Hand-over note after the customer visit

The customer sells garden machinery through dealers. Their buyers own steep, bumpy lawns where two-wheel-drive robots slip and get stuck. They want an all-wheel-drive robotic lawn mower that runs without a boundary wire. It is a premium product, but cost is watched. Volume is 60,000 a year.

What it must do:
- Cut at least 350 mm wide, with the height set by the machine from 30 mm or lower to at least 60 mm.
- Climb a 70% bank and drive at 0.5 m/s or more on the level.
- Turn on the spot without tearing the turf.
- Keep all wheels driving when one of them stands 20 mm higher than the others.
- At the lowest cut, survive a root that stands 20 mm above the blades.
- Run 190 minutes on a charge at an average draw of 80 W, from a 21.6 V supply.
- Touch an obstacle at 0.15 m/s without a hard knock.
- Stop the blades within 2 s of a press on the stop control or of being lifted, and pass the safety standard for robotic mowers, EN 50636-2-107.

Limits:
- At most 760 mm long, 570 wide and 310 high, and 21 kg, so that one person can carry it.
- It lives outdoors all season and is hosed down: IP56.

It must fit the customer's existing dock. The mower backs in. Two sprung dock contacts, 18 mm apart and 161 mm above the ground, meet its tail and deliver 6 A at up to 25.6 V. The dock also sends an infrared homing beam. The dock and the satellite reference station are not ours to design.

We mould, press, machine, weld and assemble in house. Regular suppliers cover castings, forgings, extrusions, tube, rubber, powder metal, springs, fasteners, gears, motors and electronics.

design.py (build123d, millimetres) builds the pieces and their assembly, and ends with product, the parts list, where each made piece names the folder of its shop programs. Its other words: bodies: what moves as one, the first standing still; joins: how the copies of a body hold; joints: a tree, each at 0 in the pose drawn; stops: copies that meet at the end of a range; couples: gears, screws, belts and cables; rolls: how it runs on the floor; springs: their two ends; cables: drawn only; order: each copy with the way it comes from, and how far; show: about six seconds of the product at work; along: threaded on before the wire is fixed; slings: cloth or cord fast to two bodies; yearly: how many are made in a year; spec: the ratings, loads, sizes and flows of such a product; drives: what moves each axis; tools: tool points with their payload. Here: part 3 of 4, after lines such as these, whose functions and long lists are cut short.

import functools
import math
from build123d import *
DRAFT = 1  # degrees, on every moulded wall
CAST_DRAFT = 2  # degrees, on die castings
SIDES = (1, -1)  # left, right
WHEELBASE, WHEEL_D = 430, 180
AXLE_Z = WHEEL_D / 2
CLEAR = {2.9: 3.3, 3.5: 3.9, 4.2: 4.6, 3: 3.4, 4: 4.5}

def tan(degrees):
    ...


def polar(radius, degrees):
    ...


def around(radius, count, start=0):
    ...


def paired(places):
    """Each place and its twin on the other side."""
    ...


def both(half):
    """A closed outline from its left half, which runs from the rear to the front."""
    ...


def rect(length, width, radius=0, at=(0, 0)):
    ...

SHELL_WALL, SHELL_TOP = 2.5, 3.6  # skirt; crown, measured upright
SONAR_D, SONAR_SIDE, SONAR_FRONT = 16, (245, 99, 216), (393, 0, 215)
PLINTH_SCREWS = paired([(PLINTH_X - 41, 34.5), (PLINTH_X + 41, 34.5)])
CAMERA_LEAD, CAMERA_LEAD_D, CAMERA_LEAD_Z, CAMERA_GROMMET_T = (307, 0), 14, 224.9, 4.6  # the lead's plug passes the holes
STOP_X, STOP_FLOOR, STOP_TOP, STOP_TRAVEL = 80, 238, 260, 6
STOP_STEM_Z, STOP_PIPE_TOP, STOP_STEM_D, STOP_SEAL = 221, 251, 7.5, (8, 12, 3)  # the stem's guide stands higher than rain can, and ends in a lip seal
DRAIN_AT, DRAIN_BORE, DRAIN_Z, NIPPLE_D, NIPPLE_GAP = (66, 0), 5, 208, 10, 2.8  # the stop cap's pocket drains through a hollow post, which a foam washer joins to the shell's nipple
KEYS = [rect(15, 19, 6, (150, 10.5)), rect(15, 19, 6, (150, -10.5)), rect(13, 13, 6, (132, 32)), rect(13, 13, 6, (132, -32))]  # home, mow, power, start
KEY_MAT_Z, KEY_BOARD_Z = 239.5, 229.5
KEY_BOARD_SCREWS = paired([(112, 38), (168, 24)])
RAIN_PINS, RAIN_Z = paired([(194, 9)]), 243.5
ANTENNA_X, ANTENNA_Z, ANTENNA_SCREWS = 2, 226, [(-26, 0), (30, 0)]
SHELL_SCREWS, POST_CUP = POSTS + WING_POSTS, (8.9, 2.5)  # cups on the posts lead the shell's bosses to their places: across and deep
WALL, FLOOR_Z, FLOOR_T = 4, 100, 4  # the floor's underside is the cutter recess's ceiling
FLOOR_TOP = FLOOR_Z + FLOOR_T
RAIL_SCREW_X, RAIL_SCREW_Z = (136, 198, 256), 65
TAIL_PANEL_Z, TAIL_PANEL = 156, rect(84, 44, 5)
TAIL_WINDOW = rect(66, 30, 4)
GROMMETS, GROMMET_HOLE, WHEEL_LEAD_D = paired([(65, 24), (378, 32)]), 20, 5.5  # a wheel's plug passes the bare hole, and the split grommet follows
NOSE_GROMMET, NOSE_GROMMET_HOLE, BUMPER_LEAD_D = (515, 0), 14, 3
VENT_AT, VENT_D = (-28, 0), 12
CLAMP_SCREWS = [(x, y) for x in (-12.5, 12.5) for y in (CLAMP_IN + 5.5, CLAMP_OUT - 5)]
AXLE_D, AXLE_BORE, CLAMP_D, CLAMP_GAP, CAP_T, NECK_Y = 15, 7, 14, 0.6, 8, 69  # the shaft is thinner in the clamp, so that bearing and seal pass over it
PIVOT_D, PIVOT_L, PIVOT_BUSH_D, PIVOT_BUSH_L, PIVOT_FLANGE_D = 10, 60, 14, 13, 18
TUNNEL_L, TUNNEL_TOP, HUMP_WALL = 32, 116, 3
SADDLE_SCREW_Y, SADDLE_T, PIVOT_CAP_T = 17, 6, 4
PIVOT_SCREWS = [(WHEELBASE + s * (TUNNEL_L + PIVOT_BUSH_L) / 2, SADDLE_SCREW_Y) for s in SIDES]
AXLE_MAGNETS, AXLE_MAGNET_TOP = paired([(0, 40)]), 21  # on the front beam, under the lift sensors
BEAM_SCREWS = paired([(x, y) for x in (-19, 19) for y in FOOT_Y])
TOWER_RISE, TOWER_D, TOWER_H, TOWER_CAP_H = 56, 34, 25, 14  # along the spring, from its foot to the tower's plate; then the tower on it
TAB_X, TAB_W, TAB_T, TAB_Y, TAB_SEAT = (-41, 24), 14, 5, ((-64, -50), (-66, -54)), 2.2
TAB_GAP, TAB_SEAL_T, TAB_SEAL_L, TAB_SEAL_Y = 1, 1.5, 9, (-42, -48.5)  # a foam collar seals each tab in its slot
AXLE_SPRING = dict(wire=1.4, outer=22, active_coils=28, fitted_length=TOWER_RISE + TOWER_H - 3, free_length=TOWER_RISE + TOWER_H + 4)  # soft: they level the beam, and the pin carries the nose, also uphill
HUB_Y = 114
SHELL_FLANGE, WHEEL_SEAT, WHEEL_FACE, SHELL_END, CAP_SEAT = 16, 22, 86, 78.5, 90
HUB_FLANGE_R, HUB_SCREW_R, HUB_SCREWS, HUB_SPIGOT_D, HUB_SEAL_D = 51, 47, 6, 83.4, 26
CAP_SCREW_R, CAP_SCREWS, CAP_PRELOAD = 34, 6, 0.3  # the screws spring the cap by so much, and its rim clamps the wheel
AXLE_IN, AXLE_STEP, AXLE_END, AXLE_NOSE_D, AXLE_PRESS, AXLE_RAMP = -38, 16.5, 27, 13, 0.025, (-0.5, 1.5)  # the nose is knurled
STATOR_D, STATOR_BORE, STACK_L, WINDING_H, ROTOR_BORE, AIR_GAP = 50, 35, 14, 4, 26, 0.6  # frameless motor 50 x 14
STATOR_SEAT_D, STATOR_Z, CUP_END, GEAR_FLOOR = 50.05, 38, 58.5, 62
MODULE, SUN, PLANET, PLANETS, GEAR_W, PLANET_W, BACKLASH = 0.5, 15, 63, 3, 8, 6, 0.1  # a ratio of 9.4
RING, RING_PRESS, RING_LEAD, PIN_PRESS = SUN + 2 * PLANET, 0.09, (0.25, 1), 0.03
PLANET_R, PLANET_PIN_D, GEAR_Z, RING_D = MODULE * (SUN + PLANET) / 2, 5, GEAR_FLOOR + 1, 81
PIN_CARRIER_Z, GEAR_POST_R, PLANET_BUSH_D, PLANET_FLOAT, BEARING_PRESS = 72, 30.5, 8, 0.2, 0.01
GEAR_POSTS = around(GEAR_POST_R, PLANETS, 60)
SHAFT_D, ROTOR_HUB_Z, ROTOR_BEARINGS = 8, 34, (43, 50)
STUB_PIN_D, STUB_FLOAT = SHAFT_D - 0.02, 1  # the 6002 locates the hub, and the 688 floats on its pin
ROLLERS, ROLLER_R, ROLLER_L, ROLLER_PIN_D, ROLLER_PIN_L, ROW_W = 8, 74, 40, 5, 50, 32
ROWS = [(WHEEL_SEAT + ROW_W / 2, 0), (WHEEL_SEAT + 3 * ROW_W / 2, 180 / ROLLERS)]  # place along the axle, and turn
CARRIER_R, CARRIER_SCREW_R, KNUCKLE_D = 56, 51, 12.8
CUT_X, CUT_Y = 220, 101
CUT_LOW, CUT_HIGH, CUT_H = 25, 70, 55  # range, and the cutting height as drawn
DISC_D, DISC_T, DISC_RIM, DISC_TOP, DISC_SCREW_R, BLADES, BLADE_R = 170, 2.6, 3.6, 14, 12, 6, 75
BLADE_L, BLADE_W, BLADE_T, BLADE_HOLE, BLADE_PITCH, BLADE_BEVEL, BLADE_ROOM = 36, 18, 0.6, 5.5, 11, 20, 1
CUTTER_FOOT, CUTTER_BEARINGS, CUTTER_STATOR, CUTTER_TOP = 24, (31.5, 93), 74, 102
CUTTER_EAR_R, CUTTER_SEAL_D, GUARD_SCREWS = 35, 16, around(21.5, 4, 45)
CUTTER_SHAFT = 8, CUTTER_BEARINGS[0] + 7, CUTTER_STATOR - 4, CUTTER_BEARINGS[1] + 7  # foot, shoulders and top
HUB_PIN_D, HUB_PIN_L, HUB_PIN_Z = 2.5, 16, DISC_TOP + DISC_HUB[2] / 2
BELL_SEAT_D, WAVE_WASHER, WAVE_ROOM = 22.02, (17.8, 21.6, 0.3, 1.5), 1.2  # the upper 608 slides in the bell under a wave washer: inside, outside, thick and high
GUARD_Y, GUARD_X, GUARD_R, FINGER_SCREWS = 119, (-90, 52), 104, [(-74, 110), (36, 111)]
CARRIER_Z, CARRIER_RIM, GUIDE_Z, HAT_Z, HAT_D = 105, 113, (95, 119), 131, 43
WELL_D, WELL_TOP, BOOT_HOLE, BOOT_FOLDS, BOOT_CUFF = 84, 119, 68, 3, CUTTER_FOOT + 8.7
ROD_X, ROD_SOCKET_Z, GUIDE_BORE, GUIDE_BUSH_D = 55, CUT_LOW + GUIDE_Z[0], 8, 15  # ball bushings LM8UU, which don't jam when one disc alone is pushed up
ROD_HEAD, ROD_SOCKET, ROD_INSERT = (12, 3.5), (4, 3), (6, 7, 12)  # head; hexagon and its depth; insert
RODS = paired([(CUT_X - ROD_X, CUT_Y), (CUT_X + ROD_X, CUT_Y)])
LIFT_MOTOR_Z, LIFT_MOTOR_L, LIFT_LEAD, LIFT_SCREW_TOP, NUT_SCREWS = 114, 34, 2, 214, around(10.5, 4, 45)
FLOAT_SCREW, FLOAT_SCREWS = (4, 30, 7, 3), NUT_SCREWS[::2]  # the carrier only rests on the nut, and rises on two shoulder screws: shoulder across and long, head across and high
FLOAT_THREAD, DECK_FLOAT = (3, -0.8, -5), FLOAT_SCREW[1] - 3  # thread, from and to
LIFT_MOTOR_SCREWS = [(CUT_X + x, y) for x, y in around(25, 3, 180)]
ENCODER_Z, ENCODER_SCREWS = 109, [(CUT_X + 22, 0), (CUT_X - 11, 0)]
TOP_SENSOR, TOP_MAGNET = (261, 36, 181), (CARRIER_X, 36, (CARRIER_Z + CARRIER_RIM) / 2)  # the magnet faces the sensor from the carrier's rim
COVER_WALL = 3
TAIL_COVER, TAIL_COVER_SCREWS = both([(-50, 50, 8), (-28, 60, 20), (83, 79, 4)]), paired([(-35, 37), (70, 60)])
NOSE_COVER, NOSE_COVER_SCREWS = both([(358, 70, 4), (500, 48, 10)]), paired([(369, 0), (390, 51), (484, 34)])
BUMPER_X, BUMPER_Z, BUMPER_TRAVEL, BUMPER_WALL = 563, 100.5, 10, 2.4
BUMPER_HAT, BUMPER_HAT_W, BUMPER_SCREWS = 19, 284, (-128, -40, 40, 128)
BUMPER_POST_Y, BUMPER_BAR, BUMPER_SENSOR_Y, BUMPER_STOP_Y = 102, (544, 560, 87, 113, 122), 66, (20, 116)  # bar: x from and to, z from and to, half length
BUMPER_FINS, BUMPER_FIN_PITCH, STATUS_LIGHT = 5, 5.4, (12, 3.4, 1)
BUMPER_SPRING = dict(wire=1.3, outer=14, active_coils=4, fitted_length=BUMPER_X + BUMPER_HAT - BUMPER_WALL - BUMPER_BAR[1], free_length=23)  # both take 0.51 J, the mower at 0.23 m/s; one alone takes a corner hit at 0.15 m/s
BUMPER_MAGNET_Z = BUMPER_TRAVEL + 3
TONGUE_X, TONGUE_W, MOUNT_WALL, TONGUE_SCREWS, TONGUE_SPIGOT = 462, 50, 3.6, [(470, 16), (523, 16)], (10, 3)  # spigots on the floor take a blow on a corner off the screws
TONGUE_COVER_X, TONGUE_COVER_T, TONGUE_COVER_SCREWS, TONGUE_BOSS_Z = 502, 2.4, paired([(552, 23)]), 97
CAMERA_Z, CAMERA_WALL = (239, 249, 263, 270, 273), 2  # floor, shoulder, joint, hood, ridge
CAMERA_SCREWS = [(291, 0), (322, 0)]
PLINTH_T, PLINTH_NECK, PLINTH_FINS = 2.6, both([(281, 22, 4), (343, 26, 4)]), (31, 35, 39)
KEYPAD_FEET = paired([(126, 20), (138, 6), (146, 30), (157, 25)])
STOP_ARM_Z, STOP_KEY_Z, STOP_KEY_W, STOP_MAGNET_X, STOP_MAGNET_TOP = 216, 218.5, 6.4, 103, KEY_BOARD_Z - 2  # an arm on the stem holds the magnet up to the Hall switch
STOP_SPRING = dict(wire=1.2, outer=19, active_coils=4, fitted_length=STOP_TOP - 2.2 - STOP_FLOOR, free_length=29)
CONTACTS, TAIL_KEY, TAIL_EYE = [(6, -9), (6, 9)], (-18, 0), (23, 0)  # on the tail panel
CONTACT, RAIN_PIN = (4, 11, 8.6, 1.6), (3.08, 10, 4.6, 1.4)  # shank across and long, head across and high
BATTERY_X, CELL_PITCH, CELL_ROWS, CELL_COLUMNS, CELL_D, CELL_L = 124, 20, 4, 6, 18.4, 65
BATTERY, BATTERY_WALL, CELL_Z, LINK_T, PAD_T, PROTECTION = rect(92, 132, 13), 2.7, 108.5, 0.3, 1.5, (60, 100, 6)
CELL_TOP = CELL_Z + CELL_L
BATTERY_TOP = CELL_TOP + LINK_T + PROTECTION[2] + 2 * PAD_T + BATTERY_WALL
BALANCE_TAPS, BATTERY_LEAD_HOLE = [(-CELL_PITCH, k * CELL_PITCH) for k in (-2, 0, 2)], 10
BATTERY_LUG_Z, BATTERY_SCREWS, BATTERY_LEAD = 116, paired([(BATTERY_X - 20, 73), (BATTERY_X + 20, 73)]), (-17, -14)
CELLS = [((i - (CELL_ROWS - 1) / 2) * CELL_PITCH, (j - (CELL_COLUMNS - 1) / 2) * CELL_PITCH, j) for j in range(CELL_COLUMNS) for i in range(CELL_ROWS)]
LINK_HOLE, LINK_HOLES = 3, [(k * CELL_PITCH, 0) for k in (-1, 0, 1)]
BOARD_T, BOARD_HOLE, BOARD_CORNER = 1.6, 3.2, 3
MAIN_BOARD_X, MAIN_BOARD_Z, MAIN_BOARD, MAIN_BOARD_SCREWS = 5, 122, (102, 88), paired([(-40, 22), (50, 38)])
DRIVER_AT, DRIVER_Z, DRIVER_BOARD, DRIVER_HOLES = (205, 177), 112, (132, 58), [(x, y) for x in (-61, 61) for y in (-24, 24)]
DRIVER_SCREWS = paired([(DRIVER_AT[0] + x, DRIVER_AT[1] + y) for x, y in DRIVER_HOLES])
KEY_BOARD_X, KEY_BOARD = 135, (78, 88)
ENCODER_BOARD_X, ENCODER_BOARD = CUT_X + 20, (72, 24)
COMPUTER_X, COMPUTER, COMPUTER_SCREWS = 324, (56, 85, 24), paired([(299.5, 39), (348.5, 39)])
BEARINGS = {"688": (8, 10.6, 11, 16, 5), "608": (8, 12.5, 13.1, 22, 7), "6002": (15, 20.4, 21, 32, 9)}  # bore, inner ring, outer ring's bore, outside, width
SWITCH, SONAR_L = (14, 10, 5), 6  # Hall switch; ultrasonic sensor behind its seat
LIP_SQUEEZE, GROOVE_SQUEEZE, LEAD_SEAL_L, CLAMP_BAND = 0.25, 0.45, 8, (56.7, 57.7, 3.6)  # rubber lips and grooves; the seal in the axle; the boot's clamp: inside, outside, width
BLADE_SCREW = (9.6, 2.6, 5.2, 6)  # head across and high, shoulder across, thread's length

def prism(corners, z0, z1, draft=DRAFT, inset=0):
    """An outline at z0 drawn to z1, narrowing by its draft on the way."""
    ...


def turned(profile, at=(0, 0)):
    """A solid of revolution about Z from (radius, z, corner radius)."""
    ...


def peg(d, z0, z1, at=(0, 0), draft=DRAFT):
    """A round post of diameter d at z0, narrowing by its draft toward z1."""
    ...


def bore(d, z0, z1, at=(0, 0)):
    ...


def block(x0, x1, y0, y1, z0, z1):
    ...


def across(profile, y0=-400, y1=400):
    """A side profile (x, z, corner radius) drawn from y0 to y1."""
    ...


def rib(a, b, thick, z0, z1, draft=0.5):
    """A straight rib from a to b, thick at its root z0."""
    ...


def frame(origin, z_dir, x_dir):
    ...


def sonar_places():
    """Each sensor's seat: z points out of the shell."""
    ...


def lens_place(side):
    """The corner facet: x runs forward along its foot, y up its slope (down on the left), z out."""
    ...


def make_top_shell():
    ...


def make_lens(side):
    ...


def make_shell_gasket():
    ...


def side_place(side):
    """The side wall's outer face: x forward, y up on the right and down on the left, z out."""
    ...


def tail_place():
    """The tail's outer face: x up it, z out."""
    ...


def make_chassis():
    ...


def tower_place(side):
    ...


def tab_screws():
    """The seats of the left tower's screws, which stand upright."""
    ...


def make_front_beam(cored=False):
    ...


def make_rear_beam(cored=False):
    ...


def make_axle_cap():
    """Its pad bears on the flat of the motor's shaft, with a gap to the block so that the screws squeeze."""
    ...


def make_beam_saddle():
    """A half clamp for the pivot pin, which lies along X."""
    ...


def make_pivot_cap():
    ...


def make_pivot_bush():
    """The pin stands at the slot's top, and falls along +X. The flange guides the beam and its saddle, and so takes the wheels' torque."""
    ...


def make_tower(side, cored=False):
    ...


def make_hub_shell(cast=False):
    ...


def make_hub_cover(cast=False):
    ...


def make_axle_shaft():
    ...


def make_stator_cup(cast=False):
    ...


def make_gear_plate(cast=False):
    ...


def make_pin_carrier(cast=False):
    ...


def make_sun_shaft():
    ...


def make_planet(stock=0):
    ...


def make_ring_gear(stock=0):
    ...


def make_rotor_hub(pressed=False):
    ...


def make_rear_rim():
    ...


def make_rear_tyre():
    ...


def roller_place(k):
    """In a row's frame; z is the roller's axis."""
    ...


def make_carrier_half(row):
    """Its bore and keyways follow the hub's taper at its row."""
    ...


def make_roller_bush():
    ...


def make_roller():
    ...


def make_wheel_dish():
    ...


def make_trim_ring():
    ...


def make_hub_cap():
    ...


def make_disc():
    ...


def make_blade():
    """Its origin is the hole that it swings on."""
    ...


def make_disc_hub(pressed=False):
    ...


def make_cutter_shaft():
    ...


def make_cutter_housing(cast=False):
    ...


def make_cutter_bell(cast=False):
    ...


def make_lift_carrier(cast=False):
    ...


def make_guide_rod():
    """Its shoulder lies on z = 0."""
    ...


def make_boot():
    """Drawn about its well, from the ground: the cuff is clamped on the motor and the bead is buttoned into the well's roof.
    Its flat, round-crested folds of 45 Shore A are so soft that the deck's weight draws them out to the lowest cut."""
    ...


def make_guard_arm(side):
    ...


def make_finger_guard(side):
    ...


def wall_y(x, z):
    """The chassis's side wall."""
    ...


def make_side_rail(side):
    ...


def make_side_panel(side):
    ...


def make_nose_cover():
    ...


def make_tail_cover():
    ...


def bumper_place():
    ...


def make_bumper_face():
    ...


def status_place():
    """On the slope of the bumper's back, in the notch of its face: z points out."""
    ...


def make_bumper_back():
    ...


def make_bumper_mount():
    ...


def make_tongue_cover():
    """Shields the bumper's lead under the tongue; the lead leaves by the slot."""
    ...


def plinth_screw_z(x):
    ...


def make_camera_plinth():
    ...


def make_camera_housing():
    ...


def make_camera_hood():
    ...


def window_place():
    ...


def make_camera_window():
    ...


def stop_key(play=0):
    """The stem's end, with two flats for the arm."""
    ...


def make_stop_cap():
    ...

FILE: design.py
def make_stop_arm():
    at = (STOP_MAGNET_X, 0)
    with BuildPart() as arm:
        add([prism(both([(STOP_X - 6.5, 6.5, 5), (STOP_MAGNET_X + 5.5, 5.5, 4)]), STOP_ARM_Z, STOP_STEM_Z), peg(9.6, STOP_STEM_Z, STOP_MAGNET_TOP, at)])
        add([stop_key(0.1), bore(CLEAR[4.2], STOP_ARM_Z, STOP_STEM_Z, (STOP_X, 0)), prism(rect(10, 7, 1.5, ((STOP_X + STOP_MAGNET_X) / 2, 0)), STOP_STEM_Z, STOP_KEY_Z, 3)], mode=Mode.SUBTRACT)
        add([bore(6.1, STOP_MAGNET_TOP - 3, STOP_MAGNET_TOP, at), peg(5.6, STOP_ARM_Z, STOP_MAGNET_TOP - 5, at)], mode=Mode.SUBTRACT)
    return arm.part


def key_centres():
    return [(sum(c[0] for c in key) / 4, sum(c[1] for c in key) / 4) for key in KEYS]


def make_keypad():
    with BuildPart() as keypad:
        add(prism(rect(39, 84, 6, (141.5, 0)), KEY_MAT_Z, KEY_MAT_Z - 1.2, 0))
        add([prism(key, KEY_MAT_Z - 0.5, 249.6, DRAFT) for key in KEYS])
        add([prism(key, KEY_MAT_Z - 2, 247.6, DRAFT, 1.4) for key in KEYS], mode=Mode.SUBTRACT)
        add([peg(4, 248, KEY_BOARD_Z + BOARD_T + 5.2, at) for at in key_centres()])  # each presses its switch
        add([peg(4.4, KEY_MAT_Z - 1, KEY_BOARD_Z + BOARD_T, at) for at in KEYPAD_FEET])
    return keypad.part


def make_tail_panel():
    with BuildPart() as panel:
        add([prism(TAIL_PANEL, 0, 2.6, 15), prism(TAIL_WINDOW, 0, -3, 3, 0.5) - prism(TAIL_WINDOW, 0, -3.1, -3, 2.3)])
        add([peg(8, 0.1, -5, at) for at in CONTACTS])
        add([peg(CONTACT[0] - 0.09, 0, end, at, -0.6) for at in CONTACTS for end in (-6, 3)] + [bore(14, -1, 3, TAIL_KEY), bore(8, -1, 3, TAIL_EYE)], mode=Mode.SUBTRACT)
    return panel.part


def stud(d, length, head_d, head_h):
    return turned([(0, -length), (d / 2 - 0.4, -length), (d / 2, 0.6 - length), (d / 2, 0), (head_d / 2, 0, 0.2), (head_d / 2, head_h, 0.6), (0, head_h)])


def make_charging_contact():
    with BuildPart() as contact:
        add(stud(*CONTACT))
    return contact.part


def make_rain_pin():
    with BuildPart() as pin:
        add(stud(*RAIN_PIN))
    return pin.part


def battery_lugs(z0, z1):
    return [prism(rect(15, 17, 5, (x - BATTERY_X, y - math.copysign(1.5, y))), z0, z1, 3) - bore(CLEAR[4.2], 100, 130, (x - BATTERY_X, y)) for x, y in BATTERY_SCREWS]


def make_battery_base():
    joint = BATTERY_LUG_Z + 3
    with BuildPart() as base:
        add([prism(BATTERY, joint, FLOOR_TOP), *battery_lugs(joint, BATTERY_LUG_Z)])
        add(prism(BATTERY, joint + 1, FLOOR_TOP + BATTERY_WALL, DRAFT, BATTERY_WALL), mode=Mode.SUBTRACT)
    return base.part


def make_battery_case():
    joint = BATTERY_LUG_Z + 3
    with BuildPart() as case:
        add([prism(BATTERY, joint, BATTERY_TOP), *battery_lugs(joint, joint + 3)])
        add([rib((x, -67.4), (x, 67.4), 1.8, joint, BATTERY_TOP - 4, 0.5) & prism(rect(100, 135), joint, BATTERY_TOP) for x in (-8, 8)])
        add([prism(BATTERY, joint - 1, BATTERY_TOP - BATTERY_WALL, DRAFT, BATTERY_WALL), bore(BATTERY_LEAD_HOLE, BATTERY_TOP - 4, BATTERY_TOP + 1, BATTERY_LEAD)], mode=Mode.SUBTRACT)
    return case.part

def make_cell_holder():
    with BuildPart() as holder:
        with BuildSketch():
            RectangleRounded(CELL_ROWS * CELL_PITCH + 4.5, CELL_COLUMNS * CELL_PITCH + 4.5, 11.5)
            with GridLocations(CELL_PITCH, CELL_PITCH, CELL_ROWS, CELL_COLUMNS):
                Circle(CELL_D / 2 + 0.05, mode=Mode.SUBTRACT)
            with Locations(*BALANCE_TAPS):
                Circle(2, mode=Mode.SUBTRACT)
        extrude(amount=3)
    return holder.part


def link_size(columns):
    return CELL_ROWS * CELL_PITCH - 8, columns * CELL_PITCH - 8


def make_cell_link(columns):
    with BuildPart() as link:
        with BuildSketch():
            RectangleRounded(*link_size(columns), 3)
            with Locations(*LINK_HOLES):
                Circle(LINK_HOLE / 2, mode=Mode.SUBTRACT)
        extrude(amount=LINK_T)
    return link.part


def bare_board(size, holes):
    with BuildPart() as board:
        with BuildSketch():
            RectangleRounded(*size, BOARD_CORNER)
            with Locations(*holes):
                Circle(BOARD_HOLE / 2, mode=Mode.SUBTRACT)
        extrude(amount=BOARD_T)
    return board.part


def about(x0, places):
    return [(x - x0, y) for x, y in places]


def make_main_board():
    return bare_board(MAIN_BOARD, about(MAIN_BOARD_X, MAIN_BOARD_SCREWS))


def make_driver_board():
    return bare_board(DRIVER_BOARD, DRIVER_HOLES)


def make_key_board():
    return bare_board(KEY_BOARD, about(KEY_BOARD_X, KEY_BOARD_SCREWS))


def make_encoder_board():
    return bare_board(ENCODER_BOARD, about(ENCODER_BOARD_X, ENCODER_SCREWS))


def make_spring(sizes):
    with BuildPart() as spring:
        with BuildSketch():
            Circle(sizes["outer"] / 2)
            Circle(sizes["outer"] / 2 - sizes["wire"], mode=Mode.SUBTRACT)
        extrude(amount=sizes["fitted_length"])
    return spring.part


def cross_recess(d, top):
    return [block(-d * 0.5, d * 0.5, -d * 0.09, d * 0.09, top - d * 0.45, top + 1), block(-d * 0.09, d * 0.09, -d * 0.5, d * 0.5, top - d * 0.45, top + 1)]


def make_tapping_screw(d, length):
    head, high = round(1.9 * d, 1) / 2, round(0.83 * d, 2)
    with BuildPart() as screw:
        add(turned([(0, -length), (d * 0.1, -length), (d / 2, 0.8 * d - length), (d / 2, 0), (head, 0), (head, high * 0.58), (head * 0.67, high), (0, high)]))
        add(cross_recess(d, high), mode=Mode.SUBTRACT)
    return screw.part


def make_socket_screw(d, length, head, key):
    """head: its profile from the bearing face up."""
    with BuildPart() as screw:
        add(turned([(0, -length), (d * 0.39, -length), (d / 2, d * 0.12 - length), (d / 2, 0), *head, (0, head[-1][1])]))
        with BuildSketch(Plane.XY.offset(head[-1][1])):
            RegularPolygon(key / 2, 6, major_radius=False)
        extrude(amount=-head[-1][1] * 0.55, mode=Mode.SUBTRACT)
    return screw.part


def make_cap_screw(d, length):  # ISO 4762
    r = {3: 2.75, 4: 3.5}[d]
    return make_socket_screw(d, length, [(r, 0), (r, d * 0.9), (r - d * 0.1, d)], {3: 2.5, 4: 3}[d])


def make_button_screw(length):  # ISO 7380, M4
    return make_socket_screw(4, length, [(3.8, 0), (3.8, 0.33), (3.45, 0.88), (2.6, 1.7), (1.6, 2.2)], 2.5)


def make_float_screw():
    """Its shoulder's end lies on z = 0."""
    (d, length, head, high), (thread, start, end) = FLOAT_SCREW, FLOAT_THREAD
    with BuildPart() as screw:
        add([bore(d, 0, length), bore(head, length, length + high), bore(thread - 0.7, 0, start), bore(thread, start, end)])
        with BuildSketch(Plane.XY.offset(length + high)):
            RegularPolygon(1.25, 6, major_radius=False)
        extrude(amount=-2, mode=Mode.SUBTRACT)
    return screw.part


def make_blade_screw():
    head, high, shoulder, thread = BLADE_SCREW
    with BuildPart() as screw:
        add(turned([(0, -BLADE_ROOM - thread), (2, -BLADE_ROOM - thread), (2, -BLADE_ROOM), (shoulder / 2, -BLADE_ROOM), (shoulder / 2, 0), (head / 2, 0), (head / 2, 0.7), (3.8, 0.8), (3.4, high, 1.2), (0, high)]))
        add(cross_recess(4, high), mode=Mode.SUBTRACT)
    return screw.part


def make_ring(inside, outside, length):
    """Bearing rings, sleeves, washers and magnets."""
    with BuildPart() as ring:
        with BuildSketch():
            Circle(outside / 2)
            if inside:
                Circle(inside / 2, mode=Mode.SUBTRACT)
        extrude(amount=length)
    return ring.part


def make_inner_ring(name):
    return make_ring(*BEARINGS[name][:2], BEARINGS[name][4])


def make_outer_ring(name):
    return make_ring(*BEARINGS[name][2:])


def make_turned(profile):
    with BuildPart() as part:
        add(turned(profile))
    return part.part


def make_box(length, width, height, radius=0):
    with BuildPart() as part:
        add(prism(rect(length, width, radius), 0, height, 0))
    return part.part


def make_dowel(d, length):  # ISO 2338
    c = d / 10
    return make_turned([(0, 0), (d / 2 - c, 0), (d / 2, c), (d / 2, length - c), (d / 2 - c, length), (0, length)])


def make_insert(thread, outside, length):
    return make_turned([(thread / 2, 0), (outside / 2, 0), (outside / 2, -length), (thread / 2, -length)])


def make_lip_seal(shaft, outside):
    r, o = shaft / 2, outside / 2
    return make_turned([(r + 0.5, 0), (o, 0), (o, 7), (o - 1, 7), (o - 1, 1.2), (r + 1.6, 1.2), (r + 1.6, 6), (r, 5.2), (r + 0.5, 4)])


def make_o_ring(inside, cord):
    with BuildPart() as ring:
        Torus((inside + cord) / 2, cord / 2)
    return ring.part


def make_rod_seal(rod, outside, length):
    """Its two lips face up, and stand a little wider than the rod and the seat leave them."""
    r, o = rod / 2, outside / 2
    return make_turned([(r + 0.15, 0), (o, 0), (o + 0.15, length), (o - 0.5, length), (o - 0.8, 1.2), (r + 0.8, 1.2), (r + 0.5, length), (r - 0.2, length)])


def make_wave_washer(inside, outside, thick, high):
    wave = (high - thick) / 2
    rim = lambda d: Edge.make_spline([Vector(*polar(d / 2, a), wave + wave * math.cos(math.radians(3 * a))) for a in range(0, 360, 10)], periodic=True)
    with BuildPart() as washer:
        add(Solid.extrude(Face.make_surface_from_curves(rim(inside), rim(outside)), (0, 0, thick)))
    return washer.part


def make_grommet(hole, inside, panel):
    """The hole squeezes its groove and the panel its lips; its diaphragm grips the lead."""
    r, low, high = hole / 2, LIP_SQUEEZE, panel - LIP_SQUEEZE
    groove, recess = r + GROOVE_SQUEEZE, 0.7 * r + 0.15 * inside
    return make_turned([(inside / 2, -1.5), (r, -1.5), (r + 1, low), (groove, low), (groove, high), (r + 2, high), (r + 2, panel + 1.5, 0.6), (recess, panel + 1.5), (recess, 0.5), (inside / 2, 0.5)])


def make_plug(d, length, rim_d, rim_h):
    """A unit that is pushed into a round hole as far as its rim."""
    return make_turned([(0, -length), (d / 2, -length), (d / 2, 0), (rim_d / 2, 0), (rim_d / 2, rim_h, rim_h * 0.4), (0, rim_h)])


def make_tab_seal():
    """Lies along Y, about the middle of its tab's underside."""
    half, taper = TAB_W / 2, TAB_T * tan(3)
    with BuildPart() as seal:
        add(across(rect(TAB_W + 2 * TAB_SEAL_T, TAB_T + 2 * TAB_SEAL_T, 1, (0, TAB_T / 2)), -TAB_SEAL_L / 2, TAB_SEAL_L / 2))
        add(across([(-half, 0), (half, 0), (half - taper, TAB_T), (taper - half, TAB_T)]), mode=Mode.SUBTRACT)
    return seal.part


def make_sonar_sleeve():
    return make_turned([(6.3, -4), (SONAR_D / 2 - 0.04, -4), (SONAR_D / 2 - 0.04, 0.45), (9.6, 0.45), (9.6, 1.8, 0.8), (6.3, 1.8)])


def make_sonar():
    return make_turned([(0, -SONAR_L), (6.5, -SONAR_L), (6.5, 1.6), (0, 1.6)])


def make_cell():  # IEC 18650
    r = CELL_D / 2
    return make_turned([(0, 0), (r - 0.4, 0), (r, 0.5), (r, 63.3), (r - 0.4, 63.8), (3.3, 63.8), (3.3, CELL_L), (0, CELL_L)])


def make_stator_stack():
    with BuildPart() as stack:
        add(make_ring(STATOR_BORE, STATOR_D, STACK_L))
        with Locations((0, 0, STACK_L / 2)), PolarLocations(STATOR_BORE / 2, 18):
            Box(2.4, 1.2, STACK_L, mode=Mode.SUBTRACT)
    return stack.part


def make_windings():
    inner, outer = STATOR_BORE / 2 + 1.3, STATOR_D / 2 - 1.6
    with BuildPart() as windings:
        for z, way in ((0, -1), (STACK_L, 1)):
            add(turned([(inner, z), (outer, z), (outer, z + way * (WINDING_H - 1.2)), (outer - 1.2, z + way * WINDING_H), (inner + 1.2, z + way * WINDING_H), (inner, z + way * (WINDING_H - 1.2))]))
        with Locations((0, 0, -WINDING_H), (0, 0, STACK_L + WINDING_H)), PolarLocations((inner + outer) / 2, 18):
            Box(7, 0.8, 6, mode=Mode.SUBTRACT)
    return windings.part


def make_rotor():
    outside = STATOR_BORE - 2 * AIR_GAP
    with BuildPart() as rotor:
        add(make_ring(ROTOR_BORE, outside, STACK_L + 4))
        with Locations((0, 0, STACK_L / 2 + 2)), PolarLocations(outside / 2, 20):
            Box(4.2, 0.5, STACK_L + 4, mode=Mode.SUBTRACT)
    return rotor.part


def make_hall_board(to_axis):
    """Lies on the windings, with its three sensors and the joint of the motor's lead."""
    r = STATOR_BORE / 2
    with BuildPart() as board:
        add(make_ring(STATOR_BORE + 0.8, STATOR_D - 4, 1.2) & block(-30, 30, 0, 30, 0, 2))
        add([Rot(0, 0, 90 + k * 12) * block(r + 0.15, r + 1.15, -1.4, 1.4, -3.6, 0.5) for k in (-1, 0, 1)])
        add([block(-3, 3, r + 0.5, r + 4, 1, 4), block(-3, 3, -3, r + 4, 3, 4)] if to_axis else bore(4, 1, 5, (0, r + 1.5)))
    return board.part


def make_lift_motor():
    with BuildPart() as motor:
        add([bore(37, 0, LIFT_MOTOR_L), bore(12, 0, LIFT_MOTOR_L + 1), *[prism(rect(13, 9, 4, (23, 0)), 0, 2.5, 0).rotate(Axis.Z, a) for a in (60, 180, 300)]])
        add([bore(CLEAR[3.5], 0, 3, at) for at in about(CUT_X, LIFT_MOTOR_SCREWS)] + [bore(8.1, 0, LIFT_MOTOR_L + 1)], mode=Mode.SUBTRACT)
    return motor.part


def make_lift_screw():
    """With the encoder's magnet on its lower end."""
    top = LIFT_SCREW_TOP - LIFT_MOTOR_Z
    return make_turned([(0, -0.6), (3, -0.6), (3, 0), (4, 0), (4, top - 0.8), (3.2, top), (0, top)])


def make_lift_nut():
    with BuildPart() as nut:
        add([bore(28, 0, -3.5), bore(10.2, -5, 10)])
        add([bore(8.1, -6, 11), *[bore(3, -4, 0, at) for at in NUT_SCREWS]], mode=Mode.SUBTRACT)
    return nut.part


def make_antenna():
    with BuildPart() as antenna:
        add([prism(rect(66, 44, 8), 0, -1.6, 0), bore(40, 0, 7), block(-14, 14, -14, 14, -6, 0)])
        add([bore(CLEAR[2.9], -2, 1, at) for at in about(ANTENNA_X, ANTENNA_SCREWS)], mode=Mode.SUBTRACT)
    return antenna.part


def make_computer():
    length, width, height = COMPUTER
    with BuildPart() as computer:
        add([prism(rect(length, width, 3), 0, BOARD_T, 0), block(-length / 2, length / 2, -33, 33, BOARD_T, height)])
        add([block(2 - length / 2 + 7 * k, 5.5 - length / 2 + 7 * k, -33, 33, height - 8, height) for k in range(3, 7)], mode=Mode.SUBTRACT)  # between the fins
        add([bore(CLEAR[2.9], 0, BOARD_T, at) for at in about(COMPUTER_X, COMPUTER_SCREWS)], mode=Mode.SUBTRACT)
    return computer.part


def make_stereo_camera():
    with BuildPart() as camera:
        add([block(-5, 0, -38, 38, 0, 21), block(-5, 6, -12, 12, 0, 14), *[Pos(0, s * 31, 14) * Rot(0, 90, 0) * bore(13, -1, 10) for s in SIDES]])
    return camera.part


def down(x, y, z):
    """A screw's place with its shank pointing down."""
    return Pos(x, y, z)


def up(x, y, z):
    return Pos(x, y, z) * Rot(180, 0, 0)


def within(frames, *places):
    """Every one of the places in every one of the frames."""
    return [f * p for f in frames for p in places]


def copies(piece, places):
    return [place * piece for place in places]


WHEEL_NAMES = ["rear left", "rear right", "front left", "front right"]
WHEELS = [frame((x, s * HUB_Y, AXLE_Z), (0, s, 0), (0, 0, -1)) for x in (0, WHEELBASE) for s in SIDES]
AXLE_ENDS = [Pos(x, 0, AXLE_Z) * Rot(0, 0, 90 - 90 * s) for x in (0, WHEELBASE) for s in SIDES]
ROW_PLACES = within(WHEELS[2:], *[Pos(0, 0, z) * Rot(0, 0, turn) for z, turn in ROWS])
FLIP = Rot(0, 0, 540 / ROLLERS) * Rot(180, 0, 0) * Rot(0, 0, -540 / ROLLERS)  # a row's second half
HALVES = within(ROW_PLACES, Location(), FLIP)
ROLLER_PLACES = within(ROW_PLACES, *[roller_place(k) for k in range(ROLLERS)])
PLANET_PLACES = within(WHEELS, *[Rot(0, 0, k * 360 / PLANETS) * Pos(PLANET_R, 0, 0) for k in range(PLANETS)])
CUTTERS = [Pos(CUT_X, s * CUT_Y, CUT_H) * Rot(0, 0, 90 - 90 * s) for s in SIDES]
BLADE_PLACES = within(CUTTERS, *[Rot(0, 0, k * 360 / BLADES) * Pos(BLADE_R, 0, 0) for k in range(BLADES)])
GUARDS = [Pos(CUT_X, s * CUT_Y, CUT_H) for s in SIDES]
DECK, PACK, PIVOT, BUMPER_PLACE = Pos(CUT_X, 0, CUT_H), Pos(BATTERY_X, 0, 0), Pos(WHEELBASE, 0, FLOOR_Z), bumper_place()
SPRING_PLACES = [tower_place(s) * Pos(0, 0, -TOWER_RISE) for s in SIDES]
LIFT_SENSORS = [Pos(WHEELBASE + x, y, TUNNEL_TOP + HUMP_WALL) for x, y in AXLE_MAGNETS]
BUMPER_SPRING_PLACES = [BUMPER_PLACE * Pos(s * BUMPER_POST_Y, 0, BUMPER_BAR[1] - BUMPER_X) for s in SIDES]
DRIVERS = [Pos(DRIVER_AT[0], s * DRIVER_AT[1], DRIVER_Z) * Rot(0, 0, 90 - 90 * s) for s in SIDES]
LINKS = [(-2, CELL_Z - LINK_T), (0, CELL_Z - LINK_T), (2, CELL_Z - LINK_T), (-1, CELL_TOP), (1, CELL_TOP)]  # in cell pitches across, and height

if __name__ == "__main__":
    tapping = functools.cache(make_tapping_screw)
    stack, windings, rotor, rotor_hub = make_stator_stack(), make_windings(), make_rotor(), make_rotor_hub()
    inner_688, outer_688, magnet, switch = make_inner_ring("688"), make_outer_ring("688"), make_ring(0, 6, 3), make_box(*SWITCH, 1)
    assembly = Compound(children=[
        Location() * make_chassis(),  # Chassis-1
        Location() * make_top_shell(),  # Top shell-1
        Location() * make_shell_gasket(),  # Shell gasket-1
        *copies(make_ring(4.3, 9, 0.8), [up(x, y, z - HUMP_WALL) for x, y, z in SHELL_SCREWS]),  # Sealing washer
        *copies(tapping(4.2, 16), [up(x, y, z - HUMP_WALL - 0.8) for x, y, z in SHELL_SCREWS]),  # Shell screw
        Pos(*DRAIN_AT, DRAIN_Z) * make_ring(DRAIN_BORE, NIPPLE_D + 4, 4),  # Drain washer-1
        Location() * make_side_rail(1),  # Left rail-1
        Location() * make_side_rail(-1),  # Right rail-1
        *copies(tapping(3.5, 13), [frame((x, s * (wall_y(x, FLOOR_Z) - WALL + (FLOOR_Z - RAIL_SCREW_Z) * tan(0.6) - 0.05), RAIL_SCREW_Z), (0, -s, 0), (1, 0, 0)) for s in SIDES for x in RAIL_SCREW_X]),  # Rail screw
        side_place(1) * make_side_panel(1),  # Left panel-1
        side_place(-1) * make_side_panel(-1),  # Right panel-1
        Location() * make_nose_cover(),  # Nose cover-1
        Location() * make_tail_cover(),  # Tail cover-1
        *copies(tapping(3.5, 13), [up(*at, FLOOR_Z - COVER_WALL) for at in NOSE_COVER_SCREWS + TAIL_COVER_SCREWS]),  # Cover screw
        *copies(make_grommet(GROMMET_HOLE, WHEEL_LEAD_D, FLOOR_T), [Pos(*at, FLOOR_Z) for at in GROMMETS]),  # Grommet
        Pos(*NOSE_GROMMET, FLOOR_Z) * make_grommet(NOSE_GROMMET_HOLE, BUMPER_LEAD_D, FLOOR_T),  # Nose grommet-1
        up(*VENT_AT, FLOOR_Z) * make_ring(0, VENT_D + 7, 0.8),  # Vent-1
        tail_place() * make_tail_panel(),  # Tail panel-1
        *copies(make_charging_contact(), [tail_place() * Pos(*at, 2.6) for at in CONTACTS]),  # Charging contact
        tail_place() * Pos(*TAIL_KEY, 2.6) * make_plug(14, 16, 17, 2.5),  # Security key-1
        tail_place() * Pos(*TAIL_EYE, 2.6) * make_plug(8, 10, 11, 1),  # Dock receiver-1
        lens_place(1) * make_lens(1),  # Left lens-1
        lens_place(-1) * make_lens(-1),  # Right lens-1
        *copies(make_box(30, 6, 1.6), [lens_place(s) * Pos(32, -s * 9, -SHELL_WALL - 1.6) for s in SIDES]),  # Light strip
        *copies(make_sonar_sleeve(), sonar_places()),  # Sonar sleeve
        *copies(make_sonar(), sonar_places()),  # Sonar
        *copies(make_rain_pin(), [Pos(*at, RAIN_Z) for at in RAIN_PINS]),  # Rain pin
        Location() * make_keypad(),  # Keypad-1
        Pos(KEY_BOARD_X, 0, KEY_BOARD_Z) * make_key_board(),  # Key board-1
        *copies(tapping(2.9, 9.5), [up(*at, KEY_BOARD_Z) for at in KEY_BOARD_SCREWS]),  # Key board screw
        Pos(ANTENNA_X, 0, ANTENNA_Z) * make_antenna(),  # Antenna-1
        *copies(tapping(2.9, 9.5), [up(*at, ANTENNA_Z - 1.6) for at in ANTENNA_SCREWS]),  # Antenna screw
        Location() * make_stop_cap(),  # Stop cap-1
        Pos(STOP_X, 0, STOP_FLOOR) * make_spring(STOP_SPRING),  # Stop spring-1
        Pos(STOP_X, 0, STOP_PIPE_TOP - STOP_SEAL[2]) * make_rod_seal(*STOP_SEAL),  # Stop seal-1
        Location() * make_stop_arm(),  # Stop arm-1
        Pos(STOP_MAGNET_X, 0, STOP_MAGNET_TOP - 3) * magnet,  # Stop magnet-1
        up(STOP_X, 0, STOP_ARM_Z) * tapping(4.2, 16),  # Stop screw-1
        Location() * make_camera_plinth(),  # Camera plinth-1
        *copies(tapping(3.5, 13), [down(x, y, plinth_screw_z(x)) for x, y in PLINTH_SCREWS]),  # Plinth screw
        Location() * make_camera_housing(),  # Camera housing-1
        Location() * make_camera_hood(),  # Camera hood-1
        window_place() * make_camera_window(),  # Camera window-1
        Pos(332, 0, CAMERA_Z[0] + CAMERA_WALL) * make_stereo_camera(),  # Stereo camera-1
        *copies(tapping(3.5, 9.5), [down(*at, CAMERA_Z[0] + CAMERA_WALL) for at in CAMERA_SCREWS]),  # Camera screw
        *copies(make_grommet(CAMERA_LEAD_D, 4, CAMERA_GROMMET_T), [Pos(*CAMERA_LEAD, z) for z in (CAMERA_Z[0] - PLINTH_T, CAMERA_LEAD_Z)]),  # Camera grommet
        tower_place(1) * make_tower(1),  # Left tower-1
        tower_place(-1) * make_tower(-1),  # Right tower-1
        *copies(make_tab_seal(), [tower_place(s) * Pos(x, s * (y + TAB_SEAL_L / 2), 0) for s in SIDES for x, y in zip(TAB_X, TAB_SEAL_Y)]),  # Tab seal
        *copies(tapping(3.5, 10), [up(x, s * y, z) for s in SIDES for x, y, z in tab_screws()]),  # Tower screw
        *copies(make_spring(AXLE_SPRING), SPRING_PLACES),  # Axle spring
        AXLE_ENDS[2] * make_front_beam(),  # Front beam-1
        PIVOT * Rot(0, 90, 0) * Pos(0, 0, -PIVOT_L / 2) * make_dowel(PIVOT_D, PIVOT_L),  # Pivot pin-1
        PIVOT * make_beam_saddle(),  # Beam saddle-1
        *copies(make_cap_screw(4, 16), [PIVOT * down(0, s * SADDLE_SCREW_Y, CLAMP_GAP + SADDLE_T) for s in SIDES]),  # Saddle screw
        *copies(make_pivot_bush(), [PIVOT * frame((s * TUNNEL_L / 2, 0, 0), (s, 0, 0), (0, 0, -1)) for s in SIDES]),  # Pivot bush
        *copies(make_pivot_cap(), [up(x, 0, FLOOR_Z) for x, _ in PIVOT_SCREWS]),  # Pivot cap
        *copies(tapping(4.2, 16), [up(*at, FLOOR_Z - PIVOT_CAP_T) for at in paired(PIVOT_SCREWS)]),  # Pivot screw
        *copies(magnet, [AXLE_ENDS[2] * Pos(*at, AXLE_MAGNET_TOP - 3) for at in AXLE_MAGNETS]),  # Axle magnet
        *copies(switch, LIFT_SENSORS),  # Lift sensor
        AXLE_ENDS[0] * make_rear_beam(),  # Rear beam-1
        *copies(tapping(4.2, 16), [up(*at, FLOOR_Z - 4) for at in BEAM_SCREWS]),  # Beam screw
        *copies(make_axle_cap(), AXLE_ENDS),  # Axle cap
        *copies(make_cap_screw(4, 20), within(AXLE_ENDS, *[up(*at, -CLAMP_GAP - CAP_T) for at in CLAMP_SCREWS])),  # Clamp screw
        *copies(make_axle_shaft(), WHEELS),  # Axle shaft
        *copies(make_ring(WHEEL_LEAD_D, AXLE_BORE + 0.4, LEAD_SEAL_L), within(WHEELS, Pos(0, 0, AXLE_IN))),  # Lead seal
        *copies(make_stator_cup(), WHEELS),  # Stator cup
        *copies(stack, within(WHEELS, Pos(0, 0, STATOR_Z))),  # Wheel stator
        *copies(windings, within(WHEELS, Pos(0, 0, STATOR_Z))),  # Wheel windings
        *copies(make_hall_board(True), within(WHEELS, up(0, 0, STATOR_Z - WINDING_H))),  # Wheel Hall board
        *copies(rotor, within(WHEELS, Pos(0, 0, STATOR_Z - 2))),  # Wheel rotor
        *copies(rotor_hub, within(WHEELS, Pos(0, 0, ROTOR_HUB_Z)) + within(CUTTERS, Pos(0, 0, CUTTER_STATOR - 4))),  # Rotor hub
        *copies(make_sun_shaft(), WHEELS),  # Sun shaft
        *copies(make_gear_plate(), WHEELS),  # Gear plate
        *copies(inner_688, within(WHEELS, *[Pos(0, 0, z) for z in ROTOR_BEARINGS])),  # Rotor bearing inner
        *copies(outer_688, within(WHEELS, *[Pos(0, 0, z) for z in ROTOR_BEARINGS])),  # Rotor bearing outer
        *copies(make_ring(8.2, 10, ROTOR_BEARINGS[1] - ROTOR_BEARINGS[0] - 5), within(WHEELS, Pos(0, 0, ROTOR_BEARINGS[0] + 5))),  # Bearing spacer
        *copies(make_dowel(PLANET_PIN_D, 16), within(PLANET_PLACES, Pos(0, 0, CUP_END + 0.3))),  # Planet pin
        *copies(make_planet(), within(PLANET_PLACES, Pos(0, 0, GEAR_Z + (GEAR_W - PLANET_W) / 2))),  # Planet
        *copies(make_ring(PLANET_PIN_D + 0.05, PLANET_BUSH_D + PIN_PRESS, GEAR_W), within(PLANET_PLACES, Pos(0, 0, GEAR_Z))),  # Planet bush
        *copies(make_pin_carrier(), WHEELS),  # Pin carrier
        *copies(tapping(2.9, 25), within(WHEELS, *[down(*at, PIN_CARRIER_Z + 3) for at in GEAR_POSTS])),  # Gear screw
        *copies(make_dowel(STUB_PIN_D, 12), within(WHEELS, Pos(0, 0, PIN_CARRIER_Z))),  # Stub pin
        *copies(inner_688, within(WHEELS, Pos(0, 0, SHELL_END))),  # Stub bearing inner
        *copies(outer_688, within(WHEELS, Pos(0, 0, SHELL_END))),  # Stub bearing outer
        *copies(make_ring_gear(), within(WHEELS, Pos(0, 0, GEAR_Z))),  # Ring gear
        *copies(make_hub_shell(), WHEELS),  # Hub shell
        *copies(make_hub_cover(), WHEELS),  # Hub cover
        *copies(make_inner_ring("6002"), within(WHEELS, Pos(0, 0, AXLE_STEP - 9))),  # Hub bearing inner
        *copies(make_outer_ring("6002"), within(WHEELS, Pos(0, 0, AXLE_STEP - 9))),  # Hub bearing outer
        *copies(make_lip_seal(AXLE_D, HUB_SEAL_D), WHEELS),  # Hub seal
        *copies(make_o_ring(85, 1.5), within(WHEELS, Pos(0, 0, SHELL_FLANGE - 0.575))),  # Hub O-ring
        *copies(make_cap_screw(3, 8), within(WHEELS, *[up(*at, SHELL_FLANGE - 3.4) for at in around(HUB_SCREW_R, HUB_SCREWS, 15)])),  # Hub screw
        *copies(make_rear_rim(), WHEELS[:2]),  # Rear rim
        *copies(make_rear_tyre(), WHEELS[:2]),  # Rear tyre
        *copies(make_carrier_half(0), within(ROW_PLACES[0::2], Location(), FLIP)),  # Carrier half
        *copies(make_carrier_half(1), within(ROW_PLACES[1::2], Location(), FLIP)),  # Outer carrier half
        *copies(tapping(2.9, 13), within(HALVES, *[down(*at, 3) for at in around(CARRIER_SCREW_R, 2, 180 / ROLLERS)])),  # Carrier screw
        *copies(make_dowel(ROLLER_PIN_D, ROLLER_PIN_L), within(ROLLER_PLACES, Pos(0, 0, -ROLLER_PIN_L / 2))),  # Roller pin
        *copies(make_roller_bush(), ROLLER_PLACES),  # Roller bush
        *copies(make_roller(), ROLLER_PLACES),  # Roller
        *copies(make_wheel_dish(), WHEELS),  # Wheel dish
        *copies(make_trim_ring(), WHEELS),  # Trim ring
        *copies(make_hub_cap(), WHEELS),  # Hub cap
        *copies(make_button_screw(8), within(WHEELS, *[down(*at, CAP_SEAT + CAP_PRELOAD + 2) for at in around(CAP_SCREW_R, CAP_SCREWS)])),  # Hub cap screw
        Pos(ENCODER_BOARD_X, 0, ENCODER_Z) * make_encoder_board(),  # Encoder board-1
        Pos(COMPUTER_X, 0, ENCODER_Z) * make_computer(),  # Computer-1
        *copies(tapping(2.9, 8), [down(*at, ENCODER_Z + BOARD_T) for at in ENCODER_SCREWS + COMPUTER_SCREWS]),  # Short board screw
        Pos(CUT_X, 0, LIFT_MOTOR_Z) * make_lift_motor(),  # Lift motor-1
        Pos(CUT_X, 0, LIFT_MOTOR_Z) * make_lift_screw(),  # Lift screw-1
        DECK * Pos(0, 0, HAT_Z) * make_lift_nut(),  # Lift nut-1
        *copies(tapping(3.5, 13), [down(*at, LIFT_MOTOR_Z + 2.5) for at in LIFT_MOTOR_SCREWS]),  # Lift motor screw
        DECK * make_lift_carrier(),  # Lift carrier-1
        *copies(make_float_screw(), [DECK * down(*at, HAT_Z) for at in FLOAT_SCREWS]),  # Nut screw
        *copies(make_ring(GUIDE_BORE + 0.03, GUIDE_BUSH_D, GUIDE_Z[1] - GUIDE_Z[0]), [Pos(*at, CUT_H + GUIDE_Z[0]) for at in RODS]),  # Guide bush
        *copies(make_insert(*ROD_INSERT), [Pos(*at, ROD_SOCKET_Z) for at in RODS]),  # Rod insert
        *copies(make_guide_rod(), [Pos(*at, ROD_SOCKET_Z) for at in RODS]),  # Guide rod
        DECK * frame(TOP_MAGNET, (1, 0, tan(CAST_DRAFT)), (0, 1, 0)) * Pos(0, 0, (CARRIER_Z - TOP_MAGNET[2]) * tan(CAST_DRAFT)) * magnet,  # Lift magnet-1
        frame(TOP_SENSOR, (-1, 0, tan(0.5)), (0, 1, 0)) * Pos(0, 0, 8 * tan(0.5)) * switch,  # Top sensor-1
        *copies(make_boot(), [Pos(CUT_X, s * CUT_Y, 0) for s in SIDES]),  # Boot
        *copies(make_ring(*CLAMP_BAND), within(CUTTERS, Pos(0, 0, BOOT_CUFF - CLAMP_BAND[2] / 2))),  # Boot clamp
        *copies(make_cutter_housing(), CUTTERS),  # Cutter housing
        *copies(make_cutter_bell(), CUTTERS),  # Cutter bell
        *copies(tapping(3.5, 16), within(CUTTERS, *[up(*at, CUTTER_TOP - 3) for at in around(CUTTER_EAR_R, 3, 30)])),  # Cutter screw
        *copies(stack, within(CUTTERS, Pos(0, 0, CUTTER_STATOR))),  # Cutter stator
        *copies(windings, within(CUTTERS, Pos(0, 0, CUTTER_STATOR))),  # Cutter windings
        *copies(make_hall_board(False), within(CUTTERS, Pos(0, 0, CUTTER_STATOR + STACK_L + WINDING_H))),  # Cutter Hall board
        *copies(rotor, within(CUTTERS, Pos(0, 0, CUTTER_STATOR - 2))),  # Cutter rotor
        *copies(make_cutter_shaft(), CUTTERS),  # Cutter shaft
        *copies(make_ring(8.2, 10, 14), within(CUTTERS, up(0, 0, CUTTER_BEARINGS[1]))),  # Cutter spacer
        *copies(make_inner_ring("608"), within(CUTTERS, *[Pos(0, 0, z) for z in CUTTER_BEARINGS])),  # Cutter bearing inner
        *copies(make_outer_ring("608"), within(CUTTERS, *[Pos(0, 0, z) for z in CUTTER_BEARINGS])),  # Cutter bearing outer

        *copies(make_wave_washer(*WAVE_WASHER), within(CUTTERS, Pos(0, 0, CUTTER_SHAFT[-1]))),  # Wave washer
        *copies(make_lip_seal(SHAFT_D, CUTTER_SEAL_D), within(CUTTERS, Pos(0, 0, CUTTER_FOOT))),  # Cutter seal
        *copies(make_disc_hub(), CUTTERS),  # Disc hub
        *copies(make_ring(HUB_PIN_D - 1, HUB_PIN_D, HUB_PIN_L), within(CUTTERS, Pos(-HUB_PIN_L / 2, 0, HUB_PIN_Z) * Rot(0, 90, 0))),  # Hub pin
        *copies(make_disc(), CUTTERS),  # Disc
        *copies(make_button_screw(8), within(CUTTERS, *[up(*at, DISC_TOP - DISC_T) for at in around(DISC_SCREW_R, 3, 30)])),  # Disc screw
        *copies(make_insert(4, 5, 6), within(BLADE_PLACES, up(0, 0, BLADE_ROOM))),  # Blade insert
        *copies(make_blade(), within(BLADE_PLACES, Pos(0, 0, 0.05))),  # Blade
        *copies(make_blade_screw(), within(BLADE_PLACES, up(0, 0, 0))),  # Blade screw
        GUARDS[0] * make_guard_arm(1),  # Left guard arm-1
        GUARDS[1] * make_guard_arm(-1),  # Right guard arm-1
        *copies(tapping(3.5, 9.5), within(CUTTERS, *[up(*at, CUTTER_FOOT - 3) for at in GUARD_SCREWS])),  # Guard screw
        GUARDS[0] * make_finger_guard(1),  # Left finger guard-1
        GUARDS[1] * make_finger_guard(-1),  # Right finger guard-1
        *copies(tapping(3.5, 13), [place * up(x, s * y, -0.8) for place, s in zip(GUARDS, SIDES) for x, y in FINGER_SCREWS]),  # Finger guard screw
        Location() * make_bumper_mount(),  # Bumper mount-1
        *copies(tapping(4.2, 16), [up(*at, FLOOR_Z - TONGUE_SPIGOT[1] - 3) for at in paired(TONGUE_SCREWS)]),  # Tongue screw
        Location() * make_tongue_cover(),  # Tongue cover-1
        *copies(tapping(2.9, 25), [down(*at, BUMPER_BAR[3]) for at in TONGUE_COVER_SCREWS]),  # Tongue cover screw
        BUMPER_PLACE * make_bumper_back(),  # Bumper back-1
        BUMPER_PLACE * make_bumper_face(),  # Bumper face-1
        BUMPER_PLACE * status_place() * make_box(*STATUS_LIGHT, 1),  # Status light-1
        *copies(tapping(3.5, 9.5), [BUMPER_PLACE * up(x, 0, BUMPER_HAT - BUMPER_WALL) for x in BUMPER_SCREWS]),  # Bumper screw
        *copies(make_spring(BUMPER_SPRING), BUMPER_SPRING_PLACES),  # Bumper spring
        *copies(make_ring(4.3, 12, 1), [BUMPER_PLACE * Pos(s * BUMPER_POST_Y, 0, BUMPER_BAR[0] - BUMPER_X - 1) for s in SIDES]),  # Bumper washer
        *copies(tapping(3.5, 9.5), [BUMPER_PLACE * up(s * BUMPER_POST_Y, 0, BUMPER_BAR[0] - BUMPER_X - 1) for s in SIDES]),  # Post screw
        *copies(magnet, [BUMPER_PLACE * Pos(s * BUMPER_SENSOR_Y, 0, BUMPER_MAGNET_Z) for s in SIDES]),  # Bumper magnet
        *copies(switch, [frame((BUMPER_BAR[1], s * BUMPER_SENSOR_Y, BUMPER_Z), (1, 0, tan(0.6)), (0, 1, 0)) for s in SIDES]),  # Bumper switch
        PACK * make_battery_base(),  # Battery base-1
        PACK * make_battery_case(),  # Battery case-1
        PACK * Pos(*BATTERY_LEAD, BATTERY_TOP - BATTERY_WALL) * make_grommet(BATTERY_LEAD_HOLE, 7, BATTERY_WALL),  # Battery grommet-1
        PACK * Pos(0, 0, FLOOR_TOP + BATTERY_WALL) * make_box(78, 118, PAD_T, 8),  # Cell pad-1
        *copies(make_box(36, 100, PAD_T, 3), [PACK * Pos(10, 0, CELL_TOP + LINK_T + z) for z in (0, PAD_T + PROTECTION[2])]),  # Board pad
        *copies(make_cell(), [PACK * (up(x, y, CELL_TOP) if column % 2 else down(x, y, CELL_Z)) for x, y, column in CELLS]),  # Cell
        *copies(make_cell_holder(), [PACK * Pos(0, 0, z) for z in (CELL_Z + 5, CELL_TOP - 8)]),  # Cell holder
        *copies(make_cell_link(2), [PACK * Pos(0, k * CELL_PITCH, z) for k, z in LINKS]),  # Cell link
        *copies(make_cell_link(1), [PACK * Pos(0, s * (CELL_COLUMNS - 1) / 2 * CELL_PITCH, CELL_TOP) for s in SIDES]),  # End link
        PACK * Pos(4, 0, CELL_TOP + LINK_T + PAD_T) * make_box(*PROTECTION, 3),  # Protection board-1
        *copies(tapping(4.2, 16), [down(*at, BATTERY_LUG_Z + 6) for at in BATTERY_SCREWS]),  # Battery screw
        Pos(MAIN_BOARD_X, 0, MAIN_BOARD_Z) * make_main_board(),  # Main board-1
        *copies(make_driver_board(), DRIVERS),  # Driver board
        *copies(tapping(2.9, 9.5), [down(*at, MAIN_BOARD_Z + BOARD_T) for at in MAIN_BOARD_SCREWS] + [down(*at, DRIVER_Z + BOARD_T) for at in DRIVER_SCREWS]),  # Board screw
    ])


def ids(name, unit=0, each=1):
    """The copies of a piece that belong to one of several like units."""
    return [f"{name}-{unit * each + k + 1}" for k in range(each)]


def one(unit, *names):
    return [f"{name}-{unit + 1}" for name in names]


def point(place, x=0, y=0, z=0):
    return [round(v, 3) for v in (place * Pos(x, y, z)).position]


def way(place, sign=1):
    return [round(sign * v, 5) for v in place.z_axis.direction]


def put(names, direction=None, travel=30):
    names = [names] if isinstance(names, str) else names
    return {"put": names, "from": direction, "travel": travel} if direction else {"put": names}


def group(name, *steps):
    return {"group": name, "steps": list(steps)}


def made(material, finish, folder):
    return {"folder": folder, "material": material, "finish": finish}


def bought(name, material, finish, grams, **more):
    return {"bought": name, "material": material, "finish": finish, "grams": grams, **more}


def tapped(places, d, pitch, z0, z1, male=False):
    return [{"male": male, "d": d, "pitch": pitch, "from": [*at, z0], "to": [*at, z1]} for at in places]


def cable(d, colour, *runs):
    """runs: a body, then the corners that it carries. Each corner is rounded to 3.3 diameters."""
    owners, corners = zip(*[(body, Vector(p)) for body, *ps in runs for p in ps])
    ways = [(b - a).normalized() for a, b in zip(corners, corners[1:])]
    stations = [(owners[0], corners[0], ways[0])]
    for body, corner, u, v in zip(owners[1:], corners[1:], ways, ways[1:]):
        reach = 3.3 * d * tan(u.get_angle(v) / 2)
        stations += [(body, corner - u * reach, u), (body, corner + v * reach, v)]
    stations.append((owners[-1], corners[-1], ways[-1]))
    return {"d": d, "finish": f"{colour} rubber", "through": [[body, [round(v, 2) for v in p], [round(v, 4) for v in u]] for body, p, u in stations]}


def plug(board, at, height, rise):
    """Where a lead leaves its plug, and the corner over it."""
    return [point(board, *at, BOARD_T * (height > 0) + height + z) for z in (0, rise)]


UP, DOWN, AHEAD, BACK = [0, 0, 1], [0, 0, -1], [1, 0, 0], [-1, 0, 0]
WHITE, DARK, BLACK, ORANGE, RED, GREY = "#f1f1ee plastic", "#3b3c3e plastic", "#19191a plastic", "#f0561c plastic", "#b3121f plastic", "#8b8d90 paint"
WHEEL_MOTOR = "frameless brushless motor 50 x 14, bore 26, 0.42 N m, 21.6 V 4.4 A, Hall sensors and thermistor"
CUTTER_MOTOR = "frameless brushless motor 50 x 14, bore 26, 0.3 N m at 2800 rpm, 21.6 V 83 W, Hall sensors and thermistor"
LIFT_MOTOR = "lead screw gear motor 37 mm, 24 V 6 W, 180 rpm, Tr8 x 2, 150 N"
HALL_SWITCH, HALL_SENSOR = "potted Hall switch 3.3 V, 10 mT, self-adhesive", "potted linear Hall sensor 3.3 V, {} mT, self-adhesive"

pieces = {
    "Chassis": made("PC-ABS", DARK, "chassis"), "Top shell": made("ASA", WHITE, "top_shell"), "Shell gasket": made("foam", "black rubber", "shell_gasket"),
    "Left rail": made("PP", ORANGE, "left_rail"), "Right rail": made("PP", ORANGE, "right_rail"),
    "Left panel": made("ASA", BLACK, "left_panel"), "Right panel": made("ASA", BLACK, "right_panel"),
    "Nose cover": made("PC-ABS", DARK, "nose_cover"), "Tail cover": made("PC-ABS", DARK, "tail_cover"), "Tail panel": made("ASA", BLACK, "tail_panel"),
    "Charging contact": made("brass C260", "nickel", "charging_contact"), "Rain pin": made("brass C260", "gold", "rain_pin"),
    "Left lens": made("PC", RED, "left_lens"), "Right lens": made("PC", RED, "right_lens"), "Keypad": made("rubber EPDM", "#dcdcda plastic", "keypad"), "Stop cap": made("PC", RED, "stop_cap"), "Stop arm": made("PC-ABS", DARK, "stop_arm"),
    "Camera plinth": made("aluminium A380", GREY, "camera_plinth"), "Camera housing": made("ASA", "#a4a5a6 plastic", "camera_housing"),
    "Camera hood": made("ASA", WHITE, "camera_hood"), "Camera window": made("PC", "#0c0c10 plastic", "camera_window"),
    "Left tower": made("aluminium A380", GREY, "left_tower"), "Right tower": made("aluminium A380", GREY, "right_tower"),
    "Axle spring": made("spring steel", "#c0202c paint", "axle_spring"), "Bumper spring": made("stainless steel 304", "stainless steel", "bumper_spring"), "Stop spring": made("stainless steel 304", "stainless steel", "stop_spring"),
    "Front beam": made("aluminium A380", "#55575a paint", "front_beam"), "Rear beam": made("aluminium A380", "#55575a paint", "rear_beam"), "Axle cap": made("aluminium A380", "#55575a paint", "axle_cap"),
    "Beam saddle": made("aluminium A380", "aluminium", "beam_saddle"), "Pivot cap": made("aluminium A380", "aluminium", "pivot_cap"), "Pivot bush": made("acetal (POM)", "grey plastic", "pivot_bush"),
    "Axle shaft": made("stainless steel 303", "stainless steel", "axle_shaft"), "Stator cup": made("aluminium A380", "aluminium", "stator_cup"),
    "Rotor hub": made("sintered steel", "steel", "rotor_hub"), "Sun shaft": made("case-hardening steel 16MnCr5", "steel", "sun_shaft"), "Gear plate": made("aluminium A380", "aluminium", "gear_plate"),
    "Planet": made("sintered steel", "steel", "planet"), "Pin carrier": made("aluminium A380", "aluminium", "pin_carrier"), "Ring gear": made("sintered steel", "steel", "ring_gear"),
    "Hub shell": made("aluminium A380", "black paint", "hub_shell"), "Hub cover": made("aluminium A380", "black paint", "hub_cover"),
    "Rear rim": made("PA6-GF30", BLACK, "rear_rim"), "Rear tyre": made("rubber NR", "black rubber", "rear_tyre"), "Carrier half": made("PA6-GF30", BLACK, "carrier_half"), "Outer carrier half": made("PA6-GF30", BLACK, "outer_carrier_half"),
    "Roller bush": made("PA6", BLACK, "roller_bush"), "Roller": made("rubber NR", "black rubber", "roller"),
